**Kick-off: 1U horizontal cable manager**

Network installers need a tidy way to lead patch cords away from a 24-port panel or switch. We will sell them a horizontal cable manager for 19-inch racks, with a cover that hides the cords. It is a cheap, price-sensitive product. Plan for 50,000 a year.

**Fit.** EIA-310, 1U: front 482.6 x 43.65 mm in a 44.45 mm unit, and mounting centres 465.1 x 31.75 mm. It uses the rack's own M6 screws and cage nuts in 9.5 mm square holes. Anything between the posts must pass a 450 mm opening. Cabinet doors leave 80 mm in front of the posts. Mass: 450 g at most.

**Cords.** Most are 6 mm in diameter, and some sites use 7 mm. All 24 enter from one side, above or below. Half leave at each end, where a dozen 7 mm cords may fill no more than half the section. It must also be possible to lead cords to the rear of the rack. A 6 mm cord should go in by thumb, under 20 N, and stay in with the cover open. Cords must not turn over sharp edges.

**Cover.** Technicians work from above and below, so it must open at least 150 degrees either way, stay open by itself, and come off without tools. Opening should take 10 to 35 N. Allow for 1,000 openings.

**Loads and environment.** Under 10 N of cord weight, nothing may enter the neighbouring unit. A 50 N tug spread over one row of cords must do no lasting damage. Indoor use, 0 to 50 °C. Any plastic must be rated UL 94 V-0.

The designer's answer:

The rack fixes the face, so the real freedom lies in the depth and in how cords get in and out. With 24 cords from one side, I give each row twelve slots and put two cords in each. Twelve slots need eleven fingers and two end arms. At a pitch of 34.8 mm and a finger width of 23 mm, the slots are 11.8 mm wide and the duct is 440.6 mm long, which passes the 450 mm opening. Both rows are alike, so the unit serves a panel above or below.

**Metal or plastic**

A folded steel duct is the obvious rival. The face, two 57 mm combs and a cover come to about 70,000 mm² of sheet. At 1 mm thick that is 70 cm³ x 7.85 = 550 g, over the 450 g limit. Thinner steel or aluminium would make the mass, but the cut edges would need covering where cords turn, and a plain sheet comb has no sprung mouth to hold a cord.

At 50,000 a year I can pay for a complicated mould once and get beam, ears and 22 fingers in one shot with nothing to assemble. The resin is flame-retardant ABS, black throughout, so there is no painting. It is stiff enough for long fingers and shrinks about 0.6%, or 2.9 mm over the width, which the tool can allow for.

**Letting a cord in and keeping it in**

A rigid finger fails one way or the other: a mouth wider than 6 mm lets the cord fall out, and a narrower one won't let it in. So each ordinary finger is a hollow trough with a 4 mm slit that starts 10.5 mm in front of the beam and runs out at the tip. That leaves two prongs that spring sideways. Pointed tips on both sides close the slot to a mouth of about 3 mm. A 6 mm cord spreads the prongs by 1.5 mm each. I estimate 5.4 N/mm per prong, so about 8 N of spreading force, and 11 to 13 N of thumb push on the sloping tips.

Beside an end arm only one prong yields, so the arm's tip is shorter and the mouth there is 4.4 mm. A 6 mm cord then asks 1.6 mm of that one prong, much as elsewhere.

The fingers are 57 mm long and run into the beam's front wall. Their backs are round, with a 13 mm radius, and stand 11.4 mm high at the root, which leaves 20.85 mm between the rows. The backs fall 1.5 degrees toward the tip. That puts the thickest material, 3.7 mm over the trough, where the bending is greatest, and it frees the slide that forms the duct. The outer faces of the ordinary fingers draw in by 0.7 degrees, or 0.7 mm at the tip. With the 0.4 mm between panel and unit, a loaded tip has 1.1 mm to sag before it leaves its own space.

At each open end, flanges reach 19.2 mm from top and bottom and leave a gap of 43.65 - 2 x 19.2 = 5.3 mm, which keeps cords in while the cover is off. With 17 mm flanges the gap would be 9.65 mm, and a slack 6 mm cord could slip through. To go in, a 6 mm cord spreads the two end arms by (6 - 5.3) / 2 = 0.35 mm each, which stays within the 0.4 mm between panel and unit if the panel is mounted centrally. I estimate at most 32 N/mm per arm, so 11 N of spreading force. As the cord is round, that takes about 10 N of thumb push with a friction of 0.3.

**A cover that opens both ways**

A hinge along the top with a latch below opens only one way. A cover that slides off sideways needs another 439 mm free beside the rack. I make hinge and latch the same joint instead. Eight 2.2 mm pins on the cover sit in seats at the finger tips, four in the upper row and four in the lower. Pull one edge and its pins snap out while the other row becomes the hinge.

Each pin reaches 0.6 mm behind a square catch, on a 1.6 mm blade that bends sideways. With a rigid root, the strain would be 1.5 x 1.6 x 0.6 / 9² = 1.8%, close to yield for ABS. The root stands on a 2.4 mm plate that gives a little, so I expect about 1.2%. The pins carry a 35 degree bevel that faces the catch only near the shut position. Once the cover has swung, the bevels turn away and the hinge row is captive. Near the end of the swing a tail on each bracket in the hinge row snaps past a nub and holds the cover open. It stops at 175 degrees, with its edge on the fingers.

The fingers that carry the seats mustn't spread when cords push on them, or the cover would unlatch. Those four per unit, the second from each end of each row, have a 5 mm tie across the mouth of the slit and a fuller back. The mouths beside them are 4.9 mm, since there too only one prong yields.

The cover plate is 439 x 36 mm. Two ribs of 1.3 x 6 mm along its back raise its bending stiffness about sevenfold. They are about half as thick as the plate, so they shouldn't sink the show face.

**Beam, windows and ears**

A solid beam of 440.6 x 25 x 43.65 mm would weigh 481 cm³ x 1.18 = 567 g by itself. I core it from top and underside, leaving 2.2 mm walls and a 2.6 mm web at mid-height. Nine cross ribs stand above the web, and a zigzag of 1.6 mm braces below it resists twist.

Two windows lead cords to the rear, each 94 mm long and 17.65 mm high at the narrowest. Their sills are curved to a 17 mm radius and their jambs to 16 mm. The sills alone carry the beam's twist past the openings, so they are 3.5 mm thick.

A 50 N tug at the tips acts about 63 mm ahead of the posts: 3.2 N·m, or 1.6 N·m per ear. Across 31.75 mm between screws that is 50 N. An M6 screw at 1 N·m clamps with about 1 / (0.2 x 0.006) = 830 N, so the joint stays shut when new. How much of that clamping creep leaves at 50 °C isn't shown yet and must be measured. The ears are 11 mm deep and cored from behind, with a 2.5 mm collar round each oblong hole. The collar bears on at least 53 mm² round the post's square hole, so the pressure is at most 16 MPa. I leave out metal sleeves to save cost, and the instructions must state 1 N·m.

**Moulds and assembly**

The body's tool parts at mid-height and opens along the height, which forms pockets, troughs and slots. Five slides do the rest: one from the front for the duct, one from each side behind the flanges, and two from the rear for windows and ears. Each seat opens to the outer face, so it needs no lifter. The cover's pins lie beyond the plate's edge, so its tool needs no slides at all.

Nothing is bought in for the structure; screws and cage nuts belong to the rack. The packer checks that the ears lie in one plane, presses the cover on from the front, and swings it once each way. The installer takes the cover off or opens it, drives four screws, lays in the cords and shuts it.

**Against the brief**

- Rack fit: met. Face 482.6 x 43.65 mm, centres 465.1 x 31.75 mm, 440.6 mm between the posts.
- Depth before the posts: met, 11 + 58 + 2.4 = 71.4 mm of the 80 mm, with the cover shut.
- Mass: met, about 370 g against 450 g.
- End fill: met. Behind the cover's ribs about 1,130 mm² is free; twelve 7 mm cords take 462 mm², or 41%.
- Cords to the rear: met, by two windows.
- Cord entry under 20 N: to be tested; 11 to 13 N expected for 6 mm at the mouths, and about 10 N between the flanges. A 7 mm cord beside an end arm bends one prong by 2.6 mm, which is about the limit and needs its own test. Between the flanges it may take about 30 N.
- Cords held with the cover open: to be tested, at the mouths and at the ends. The widest mouth is 4.9 mm and the gap between the flanges 5.3 mm, both less than a 6 mm cord. The gap must be tried with 6 and 7 mm cords before the body's mould is ordered.
- Edges: not met yet. The surfaces that turn cords are rounded, but a shallow edge remains where a finger's back meets its side, cords cross the slits, and they squeeze past the flanges' square edges as they go in. The fingers' outer edges are square too. The square edges must get a radius, which isn't in the model yet. To be checked for flash and chafing.
- Cover swing: met without cords, 175 degrees either way where 150 are asked; to be tested toward a full row, whose cords may bulge into its path. It comes off by hand.
- Staying open: to be tested; about 2.5 N at the edge should free it.
- Opening force: to be tested; about 24 N expected, 19 to 30 N as friction varies.
- 1,000 openings: to be tested, because of the blade strain.
- 10 N of cords: to be tested. I expect the middle tips to drop 0.4 mm of their 1.1 mm. The hinge fingers and end arms don't draw in and have only 0.4 mm, so measure those too. The play of M6 screws in 7 mm holes can use up that 0.4 mm, so their drop must first be worked out with it, and their outer faces drawn in to suit.
- 50 N tug: to be tested. Spread over twelve slots it is about 4 N each, against an estimated 29 N to yield a finger.
- 0 to 50 °C: to be tested, for creep at the ears and blades.
- V-0: met by the resin, provided that its rating covers the 1.2 mm ribs.
- Cost: not costed. The price per unit, with the moulds spread over 50,000 a year, must be worked out before they are ordered.

Some weak spots stay open, and the buyer has yet to be asked about them. During a 50 N tug the middle tips may dip about 0.9 mm into the next unit. A 7 mm cord pushed in between the flanges spreads the end arms by 0.85 mm each, so for a moment they stand about 0.45 mm outside their own unit. The same tug on one finger would overload it, and one cord pulled round a single prong may yield it at about 16 N. Overtightened screws can crush the ears, which need metal sleeves after all unless the buyer can make sure of 1 N·m on site. An open cover stands in front of the neighbouring unit, so for work on both rows it should come off.

design.py (build123d, millimetres) builds the pieces and their assembly, and ends with product, the parts list, where each made piece names the folder of its shop programs. Its other words: bodies: what moves as one, the first standing still; joins: how the copies of a body hold; joints: a tree, each at 0 in the pose drawn; holds_by: the pair that keeps a setting, or hand, or load; stops: copies that meet at the end of a range; order: each copy with the way it comes from, and how far; show: about six seconds of the product at work; stands: false if it is held, hung or bolted down; mounted: what a wall, door or bench holds; carries: the load of its use; yearly: how many are made in a year; spec: the ratings, loads, sizes and flows of such a product; tools: tool points with their payload.

FILE: design.py
"""19-inch 1U horizontal cable manager: a one-piece body and a two-way cover, both moulded."""
from math import asin, atan, degrees, hypot, radians, tan

from build123d import *


# Rack face: EIA-310, 19 inch, 1U, for four M6 screws at 1 N m
PANEL_W, PANEL_H = 482.6, 43.65
HOLE_DX, HOLE_DZ = 465.1, 31.75
HOLE_L, HOLE_W = 9.5, 7
HALF = PANEL_H / 2

# Moulding
WALL, RIB, CORNER_R, FLOOR_R = 1.8, 1.2, 0.8, 0.5
DRAFT, SHUT_OFF = 0.5, 3  # degrees: on walls, and where steel shuts on steel
PLAY = 0.2
SLOPE = tan(radians(DRAFT))

# Fingers; y = 0 is the front face of beam and ears
FINGERS, PITCH = 11, 34.8
FINGER_W, FINGER_L, ROOT_R = 23, 57, 1
FINGER_X = [(i - FINGERS // 2) * PITCH for i in range(FINGERS)]
TROUGH_H, TROUGH_R = 7.7, 10
FINGER_H, BACK_R, BACK_DRAFT = 11.4, 13, 1.5  # the round back: highest at the root, where a prong is loaded most
RISE = 0.7  # degrees by which the outer face draws in toward the tip, so that a loaded finger keeps out of the next U
SLIT_W, SLIT_Y = 4, -10.5
TIP_Y, TIP_L, TIP_T = -52, 9.5, 2.8
TIP_OUT, TIP_NOSE, TIP_R = 4.8, 1, 1  # beyond the finger's side, at the point (before rounding) and at the front
PAD_D, PAD_H, PAD_AT = 6, 0.4, (-6, -43.5)  # ejector pad

# End arms
ARM_X = FINGER_X[-1] + PITCH
ARM_TIP_OUT = 3.1  # shorter than a finger's, as an arm doesn't yield and one prong must let the cord by
CROSS_Y = -30
CROSS_D = 4  # a pad of 5 would be too thick to mould
LEDGE_L, LEDGE_DROP = 3.5, 2.5
FLANGE_W, FLANGE_T, FLANGE_H, FLANGE_R = 11, 2, 19.2, 5  # keeps cords in while the cover is open: the gap is narrower than a 6 mm cord

# Base beam, pass-through windows and ears
DUCT_L, BEAM_D, BEAM_WALL, EDGE_R = 2 * ARM_X + FINGER_W, 25, 2.2, 0.6
WEB, BRACES, BRACE_T = 2.6, 10, 1.6  # the web at mid-height, and under each half of it a zigzag of ribs against twist
RIB_X = [-176, -132, -88, -34, 0, 34, 88, 132, 176]
WINDOW_X, WINDOW_L, JAMB_R = 115, 94, 16
SILL_H, SILL_Y, SILL_R = 13, 10, 17
SILL_T = 3.5  # the sills carry the beam's twist past the windows
EAR_D = 11
EAR_PLATE, EAR_WALL, EAR_CORE_D, EAR_CORE_AT = 2.8, 2, 2, 2.5  # the ear is cored from behind
COLLAR = 2.5  # round each hole; it bears on the post all round a 9.5 square hole

# Cover
COVER_L, COVER_H, COVER_T, COVER_R = 439, 36, 2.4, 0.6
COVER_Y = -58  # its back
TAB_W, TAB_ANGLE, TAB_X = 18, 70, FINGER_X[-2]
FIELD_W, FIELD_H, FIELD_DEPTH, FIELD_AT = 26, 9, 0.5, (-191, -11)
SPINE_L, SPINE_T, SPINE_H, SPINE_GAP = 410, 1.3, 6, 13  # two ribs along its back, between the finger rows

# Hinge fingers, behind the tabs; x counts from the middle of such a finger
HINGE_R, HINGE_DRAFT, TIE_L = 14.5, 1, 5  # a fuller back, and a tie across the slit's mouth, so that cords can't squeeze it
LUG_X, LUG_Y, LUG_END = 14, (-55, -46.5), -42  # the lug's face, from where to where it is flat, and where its rear ramp ends
LUG_ROOT, LUG_H = (FINGER_W - PLAY) / 2, 6.1
# Hinge and latch: the cover's pins lie in seats in the lugs, and either row is the hinge while the other snaps out
PIVOT_Y, PIVOT_Z, PIN_D = -49, 2.3, 2.2
SEAT_D, CATCH_X, GRIP = PIN_D + PLAY, 12.6, 0.6  # a pin reaches GRIP behind the catch at the front of its seat
BEVEL_H, BEVEL_ANGLE = GRIP + PLAY, 35  # a pin's bevel faces the catch only near shut, so the row that is the hinge stays captive
RAMP, FUNNEL, CREST_L = 8, 6, 0.5  # degrees of lead-in to the catch and of flare for the pin's arc; the catch's land
# Hold-open catch: near the end of the swing each bracket's tail snaps past a nub on the lug
NUB_Y, NUB_R, NUB_GRIP, NUB_ANGLE = -52.8, 2.5, 0.7, 50
TAIL_L, TAIL_LAND, TAIL_LEAD = 3.5, 1.2, 25  # the tail's land, and its lead-in in degrees

# Brackets: a head that carries the pin, on a blade that springs outward
BRACKET_X, BRACKET_T, BRACKET_L, HEAD_Z, SHOULDER_Z = LUG_X + PLAY, 3.4, 14, 5.5, 2
BLADE_T, BLADE_W, WAIST_W, WAIST_Z = 1.6, 5, 2, 3  # its root on the cover's back, and its waist, which clears the nub
REACH = PIVOT_Y - COVER_Y  # from the cover's back to the pins' axis
EDGE = HALF - PIVOT_Z - COVER_H / 2  # from the cover's edge to that axis
SWING = 180 - degrees(asin(PIVOT_Z / hypot(REACH, EDGE)) - atan(EDGE / REACH))  # until that edge lies on the fingers

FROM_Y, FROM_X = (Align.CENTER, Align.MIN), (Align.MIN, Align.CENTER)
MIDDLE = Plane.XY.offset(HALF)
PARTING = Plane((0, -FINGER_L, TIP_T)).rotated((BACK_DRAFT, 0, 0))  # where the backs of the fingers meet their sides


def both_sides(shape):
    return [shape, shape.mirror(Plane.YZ)]


def bar(radius=BACK_R, lean=BACK_DRAFT):
    """A finger before it is hollowed: straight sides, and a round back that falls toward the tip."""
    with BuildPart() as part:
        with BuildSketch(), Locations((0, -FINGER_L)):
            Rectangle(FINGER_W, FINGER_L + SILL_Y, align=FROM_Y)
        extrude(amount=FINGER_H + WALL, taper=-DRAFT)
        with Locations((0, 0, FINGER_H - radius)):
            Cylinder(radius, 3 * FINGER_L, rotation=(90 + lean, 0, 0), mode=Mode.INTERSECT)
    return part.part


def trough(radius=TROUGH_R):
    """The hollow of a finger, open at the tip."""
    with BuildPart() as room:
        with BuildSketch():
            Rectangle(PITCH, FINGER_L + WALL, align=(Align.CENTER, Align.MAX))
        extrude(amount=FINGER_H, taper=DRAFT)
        with Locations((0, 0, TROUGH_H - TROUGH_R)):
            Cylinder(radius, 3 * FINGER_L, rotation=(90, 0, 0), mode=Mode.INTERSECT)
    return room.part


def tip(out=TIP_OUT):
    """The point on a finger's +x side that narrows the slot."""
    side, root = FINGER_W / 2, FINGER_W / 2 - WALL / 2
    with BuildPart() as part:
        with BuildSketch() as plan:
            Polygon((root, -FINGER_L), (side + TIP_NOSE, -FINGER_L), (side + out, TIP_Y), (root, TIP_L - FINGER_L), align=None)
            fillet(plan.vertices().sort_by(Axis.X)[2:], TIP_R)
        extrude(amount=2 * TIP_T, taper=-DRAFT)
        split(bisect_by=PARTING, keep=Keep.BOTTOM)
    return part.part


def groove():
    """A pin's way into its seat, open to the front; its floor climbs to the catch."""
    r, crest, far = SEAT_D / 2, PIVOT_Y - SEAT_D / 2 - CREST_L, -FINGER_L - WALL
    with BuildPart() as room:
        with BuildSketch(Plane.YZ.offset(LUG_X).shift_origin((LUG_X, PIVOT_Y, PIVOT_Z))):
            with BuildLine():
                ThreePointArc((0, r), (r, 0), (0, -r))
                Polyline((0, -r), (-BRACKET_L, -r - BRACKET_L * SLOPE), (-BRACKET_L, r + BRACKET_L * tan(radians(FUNNEL))), (0, r))
            make_face()
        extrude(amount=-LUG_X)
        with BuildSketch():
            Polygon((CATCH_X, 0), (CATCH_X, crest), (CATCH_X - (crest - far) * tan(radians(RAMP)), far), (PITCH, far), (PITCH, 0), align=None)
        extrude(amount=LUG_H, mode=Mode.INTERSECT)
    return room.part


def lug():
    """On a hinge finger's +x side: a block for a pin's seat, with ramps for the cords and the hold-open nub."""
    nose = FINGER_W / 2 + TIP_NOSE
    with BuildPart() as part:
        with Locations((BRACKET_X + NUB_GRIP - NUB_R, NUB_Y, LUG_H)):
            Cone(NUB_R / 2, NUB_R, NUB_R / 2 / tan(radians(NUB_ANGLE)), align=(Align.CENTER, Align.CENTER, Align.MAX))
        split(bisect_by=Plane.YZ.offset(CATCH_X))
        with BuildSketch(Plane.XY.offset(LUG_H)) as plan:
            Polygon((LUG_ROOT, -FINGER_L), (nose, -FINGER_L), *[(LUG_X, y) for y in LUG_Y], (nose, LUG_END), (LUG_ROOT, LUG_END), align=None)
            fillet(plan.vertices().sort_by(Axis.X)[2:], TIP_R)
        extrude(amount=-LUG_H, taper=DRAFT)
    return part.part


def seat():
    """The pocket for a pin's end, whose front wall is the catch."""
    with BuildPart() as room:
        with BuildSketch(Plane.XY.offset(PIVOT_Z + SEAT_D / 2)), Locations((CATCH_X, PIVOT_Y)):
            Rectangle(GRIP + 2 * PLAY, SEAT_D, align=(Align.MAX, Align.CENTER))
        extrude(amount=-LUG_H, taper=-SHUT_OFF)  # it opens to the outer face, so that it needs no lifter
    return room.part


def finger(hinge):
    """A slit trough. Its two prongs spring sideways for a cord, but those of a hinge finger are tied."""
    with BuildPart() as pad:
        with BuildSketch(), Locations(PAD_AT):
            Circle(PAD_D / 2)
        extrude(amount=FINGER_H, taper=-DRAFT)
        add(trough(TROUGH_R - PAD_H), mode=Mode.SUBTRACT)
    with BuildPart() as hollow:
        add(trough())
        fillet(hollow.faces().sort_by(Axis.Y)[-1].edges().sort_by(Axis.Z)[1:], ROOT_R)
        add(pad.part, mode=Mode.SUBTRACT)
    length = FINGER_L + SLIT_Y - TIE_L if hinge else FINGER_L
    with BuildPart() as part:
        add(bar(HINGE_R, HINGE_DRAFT) if hinge else bar())
        add(both_sides(lug() if hinge else tip()))
        if hinge:
            add(both_sides(groove() + seat()), mode=Mode.SUBTRACT)
        else:
            split(bisect_by=Plane.XY.rotated((-RISE, 0, 0)))
        add(hollow.part, mode=Mode.SUBTRACT)
        with BuildSketch(Plane.XY.offset(TROUGH_H - WALL)), Locations((0, SLIT_Y - length / 2)):
            SlotOverall(length, SLIT_W, rotation=90)
        extrude(amount=FINGER_H, taper=DRAFT, mode=Mode.SUBTRACT)
    return part.part


def arm():
    """The end arm at +x: a trough with a cross of ribs, a ledge, one tip and a retaining flange."""
    with BuildPart() as hollow:
        with BuildSketch(), Locations((0, CROSS_Y)):
            Rectangle(PITCH, 3 * FINGER_L)
            Rectangle(RIB, 3 * FINGER_L, mode=Mode.SUBTRACT)
            Rectangle(PITCH, RIB, mode=Mode.SUBTRACT)
            Circle(CROSS_D / 2, mode=Mode.SUBTRACT)
        extrude(amount=FINGER_H, taper=DRAFT)
        with Locations((0, -FINGER_L, LEDGE_DROP)):
            Box(PITCH, 2 * LEDGE_L, FINGER_H, align=(Align.CENTER, Align.CENTER, Align.MIN), mode=Mode.SUBTRACT)
        add(trough(), mode=Mode.INTERSECT)
    with BuildPart() as part:
        with BuildSketch(Plane.YZ), Locations((-FINGER_L, 0)):
            Rectangle(FLANGE_T, FLANGE_H, align=Align.MIN)
        extrude(amount=FLANGE_W, taper=DRAFT)
        fillet(part.edges().filter_by(Axis.Y, tolerance=2 * DRAFT).sort_by(Axis.Z)[-2:], FLANGE_R)
        add([bar(), tip(ARM_TIP_OUT).mirror(Plane.YZ)])
        add(hollow.part, mode=Mode.SUBTRACT)
    return part.part.moved(Pos(ARM_X, 0))


def window(share=0):
    """The lower half of the pass-through at +x, with curved sill and jambs, grown by that share of its walls."""
    with BuildPart() as room:
        with BuildSketch(MIDDLE), Locations((WINDOW_X, SILL_Y)):
            Rectangle(WINDOW_L + 2 * JAMB_R, 2 * (BEAM_D - SILL_Y + PLAY))
            with GridLocations(WINDOW_L + 2 * JAMB_R, 0, 2, 1):
                Circle(JAMB_R - share * BEAM_WALL, mode=Mode.SUBTRACT)
        extrude(amount=-HALF, taper=-DRAFT * share)
        with Locations((0, SILL_Y, SILL_H - SILL_R)):
            Cylinder(SILL_R - share * SILL_T, DUCT_L, rotation=(0, 90, 0), mode=Mode.SUBTRACT)
    return room.part


def pockets(braced):
    """The hollows in one face of the beam: between cross ribs on top, and between zigzag braces underneath."""
    end, depth = DUCT_L / 2 - BEAM_WALL, BEAM_D - 2 * BEAM_WALL
    run = end / BRACES
    with BuildPart() as room:
        with BuildSketch(Plane.XY.shift_origin((0, BEAM_D / 2))) as plan:
            Rectangle(2 * end, depth)
            if braced:
                with Locations([Location(((i + 0.5) * run, 0), (-1) ** i * degrees(atan(depth / run))) for i in range(-BRACES, BRACES)]):
                    Rectangle(PITCH, BRACE_T, mode=Mode.SUBTRACT)
            else:
                with Locations([(x, 0) for x in RIB_X]):
                    Rectangle(RIB, BEAM_D, mode=Mode.SUBTRACT)
            fillet(plan.vertices(), CORNER_R)
        extrude(amount=HALF - WEB / 2, taper=DRAFT)
        fillet(room.edges().group_by(Axis.Z)[-1], FLOOR_R)
        add(both_sides(window(1)), mode=Mode.SUBTRACT)
    return room.part


def ear_cores():
    """The lower screw hole of the +x ear and the hollows round its collar."""
    back, hole = Plane.XZ.offset(-EAR_D), (HOLE_DX / 2, HALF - HOLE_DZ / 2)
    end = PANEL_W / 2 - EAR_WALL
    with BuildPart() as room:
        with BuildSketch(back):
            with Locations((end, EAR_WALL)):
                RectangleRounded(end - DUCT_L / 2 - PLAY, HALF, CORNER_R, align=(Align.MAX, Align.MIN))
            with Locations(hole):
                SlotOverall(HOLE_L + 2 * COLLAR, HOLE_W + 2 * COLLAR, mode=Mode.SUBTRACT)
            with Locations((hole[0] - HOLE_L / 2, hole[1] + HOLE_W / 2)):
                Rectangle(HALF, HALF, align=(Align.MIN, Align.MAX), mode=Mode.SUBTRACT)
            with Locations((PANEL_W / 2 - EAR_CORE_AT, EAR_CORE_AT)):
                Circle(EAR_CORE_D / 2)
        extrude(amount=EAR_D - EAR_PLATE, taper=DRAFT)
        with BuildSketch(back), Locations(hole):
            SlotOverall(HOLE_L, HOLE_W)
        extrude(amount=EAR_D, taper=DRAFT)
        split(bisect_by=MIDDLE, keep=Keep.BOTTOM)
    return room.part


def beam():
    """A quarter of beam and ears, solid: from the middle to +x and down to the underside."""
    end, side = PANEL_W / 2, DUCT_L / 2
    with BuildPart() as part:
        with BuildSketch(MIDDLE) as plan:
            Polygon((-WALL, 0), (ARM_X, 0), (end, (end - ARM_X) * SLOPE), (end, BEAM_D), (-WALL, BEAM_D), align=None)
            fillet(plan.vertices().group_by(Axis.X)[-1], CORNER_R)
        extrude(amount=-HALF, taper=DRAFT)
        fillet(part.edges().group_by(Axis.Z)[0], EDGE_R)
        # The ear is square at the back, where it bears on the post; the beam passes between the posts
        with BuildSketch(), Locations((side, EAR_D)):
            Polygon((0, 0), (HALF, 0), (HALF, HALF), (-HALF * SLOPE, HALF), align=None)
        extrude(amount=HALF, mode=Mode.SUBTRACT)
        split(bisect_by=Plane.YZ)
    return part.part


def make_body():
    """As it is mounted: the fingers point to -y. The lower half is built, and mirrored."""
    with BuildPart() as body:
        add(both_sides(beam() - window() - ear_cores()))
        with Locations([(x, 0) for x in FINGER_X if abs(x) != TAB_X]):
            add(finger(hinge=False))
        with Locations((-TAB_X, 0), (TAB_X, 0)):
            add(finger(hinge=True))
        add(both_sides(arm()))
        mirror(about=MIDDLE)
        add(pockets(braced=True), mode=Mode.SUBTRACT)
        add(pockets(braced=False).mirror(MIDDLE), mode=Mode.SUBTRACT)
    return body.part


def bracket():
    """Beside a tab, on its +x side: a blade that wraps the cover's edge, and a head with the pin and the tail."""
    pin_x, edge, tail = CATCH_X - GRIP, COVER_H / 2, BRACKET_L - TAIL_L
    lean = tan(radians(BEVEL_ANGLE))
    with BuildPart() as head:
        with BuildSketch(Plane.XY.offset(REACH)) as section, Locations((BRACKET_X, HALF)):
            Rectangle(BRACKET_T, BLADE_W, align=(Align.MIN, Align.MAX))
        extrude(amount=BRACKET_L - REACH, taper=DRAFT)
        extrude(section.sketch, amount=HEAD_Z - REACH, taper=DRAFT)
        # The tail's lead-in over the nub
        with BuildSketch(Plane.XY.offset(tail)), Locations(Location((BRACKET_X, HALF - TAIL_LAND), TAIL_LEAD)):
            Rectangle(BRACKET_T, 2 * BLADE_W, align=(Align.MAX, Align.CENTER))
        extrude(amount=TAIL_L, mode=Mode.SUBTRACT)
        with BuildSketch(Plane.YZ.offset(pin_x)), Locations((HALF - PIVOT_Z, REACH)):
            Circle(PIN_D / 2)
        extrude(amount=BRACKET_X + BLADE_T - pin_x)
        split(bisect_by=Plane((pin_x + BEVEL_H, 0, REACH - PIN_D / 2), z_dir=(1, 0, lean)))
        # Head and pin lie beyond the cover's edge, so that the mould needs no slide
        split(bisect_by=Plane((0, edge, 0), z_dir=(0, 1, -tan(radians(SHUT_OFF)))))
    with BuildPart() as part:
        with BuildSketch(Plane.XY.offset(COVER_R - COVER_T)), Locations((BRACKET_X, 0)):
            Rectangle(BLADE_T, PANEL_H, align=Align.MIN)
        extrude(amount=BRACKET_L, taper=DRAFT)
        with BuildSketch(Plane.YZ):
            Polygon((edge - BLADE_W, 0), (edge, COVER_R - COVER_T), (HALF - PLAY, SHOULDER_Z), (HALF - PLAY, tail), (edge + WAIST_W, tail),
                    (edge - WAIST_W, WAIST_Z), align=None)
        extrude(amount=PITCH, mode=Mode.INTERSECT)
        add(head.part)
    return part.part


def at_brackets(shape):
    """Eight copies of a shape: both sides of each tab, on both edges."""
    return [one.moved(Location((x, 0, 0), (0, 0, turn))) for one in both_sides(shape) for x in (-TAB_X, TAB_X) for turn in (0, 180)]


def make_cover():
    """Its back lies on z = 0, the brackets point to +z, and -y is up in the rack."""
    with BuildPart() as cover:
        with BuildSketch() as outline:
            Rectangle(COVER_L, COVER_H)
            with Locations((-TAB_X, COVER_H / 2), (TAB_X, COVER_H / 2)):
                Trapezoid(TAB_W, HALF - COVER_H / 2, TAB_ANGLE, align=FROM_Y)
            mirror(about=Plane.XZ)
            fillet(outline.vertices(), 2 * COVER_R)
        extrude(amount=-COVER_T)
        fillet(cover.faces().sort_by(Axis.Z)[0].edges(), COVER_R)
        # Label field
        with BuildSketch(Plane.XY.offset(-COVER_T)), Locations(FIELD_AT):
            RectangleRounded(FIELD_W, FIELD_H, COVER_R)
        extrude(amount=FIELD_DEPTH, mode=Mode.SUBTRACT)
        # Ribs, rounded toward the cords
        with BuildSketch(), GridLocations(0, SPINE_GAP, 1, 2):
            SlotOverall(SPINE_L, SPINE_T)
        extrude(amount=SPINE_H, taper=DRAFT)
        fillet(cover.edges().group_by(Axis.Z)[-1], FLOOR_R)
        add(at_brackets(bracket()))
    return cover.part


if __name__ == "__main__":
    body, cover = make_body(), make_cover()
    assembly = Compound(children=[
        Location((0, 0, 0)) * body,  # Body-1
        Location((0, COVER_Y, HALF), (-90, 0, 0)) * cover,  # Cover-1
    ])

product = {
    "name": "19-inch 1U horizontal cable manager",
    "yearly": 50000,
    "pieces": {
        "Body": {"folder": "body", "material": "ABS V0", "finish": "black plastic"},
        "Cover": {"folder": "cover", "material": "ABS V0", "finish": "black plastic"},
    },
    "bodies": {"duct": ["Body-1"], "cover": ["Cover-1"]},
    # The cover isn't fixed: it turns on either row of pins and snaps off by hand
    "joins": [["Cover-1", "Body-1", "snap"]],
    "joints": [{"name": "swing", "type": "hinge", "on": "duct", "moves": "cover", "at": [0, PIVOT_Y, PANEL_H - PIVOT_Z], "axis": [-1, 0, 0],
                "range": [0, SWING], "holds_by": ["Cover-1", "Body-1"]}],  # shut by the lower pins behind their catches, raised by the tails behind the nubs
    "stops": [{"joint": "swing", "at": SWING, "between": ["Cover-1", "Body-1"]}],
    "order": [{"put": ["Body-1"]}, {"put": ["Cover-1"], "from": [0, -1, 0], "travel": 20}],
    "show": [{"move": {"swing": SWING}, "seconds": 3}, {"move": {"swing": 0}, "seconds": 3}],
    "carries": [{"on": ["Body-1"], "newtons": 50}],  # a tug on all cords, spread over the lower fingers
    "stands": False,
    "mounted": ["Body-1"],  # by its ears only, under the rack's own four M6 x 20 screws
    "spec": {"size": [PANEL_W, BEAM_D - COVER_Y + COVER_T, PANEL_H], "grams": 370,
             "mates": [["Body-1", "rack 19 1U"]],
             "swap": {"pull": [0, -1, 0], "grip": "Cover-1", "tools": True}},  # after the cords and the four rack screws are out
}
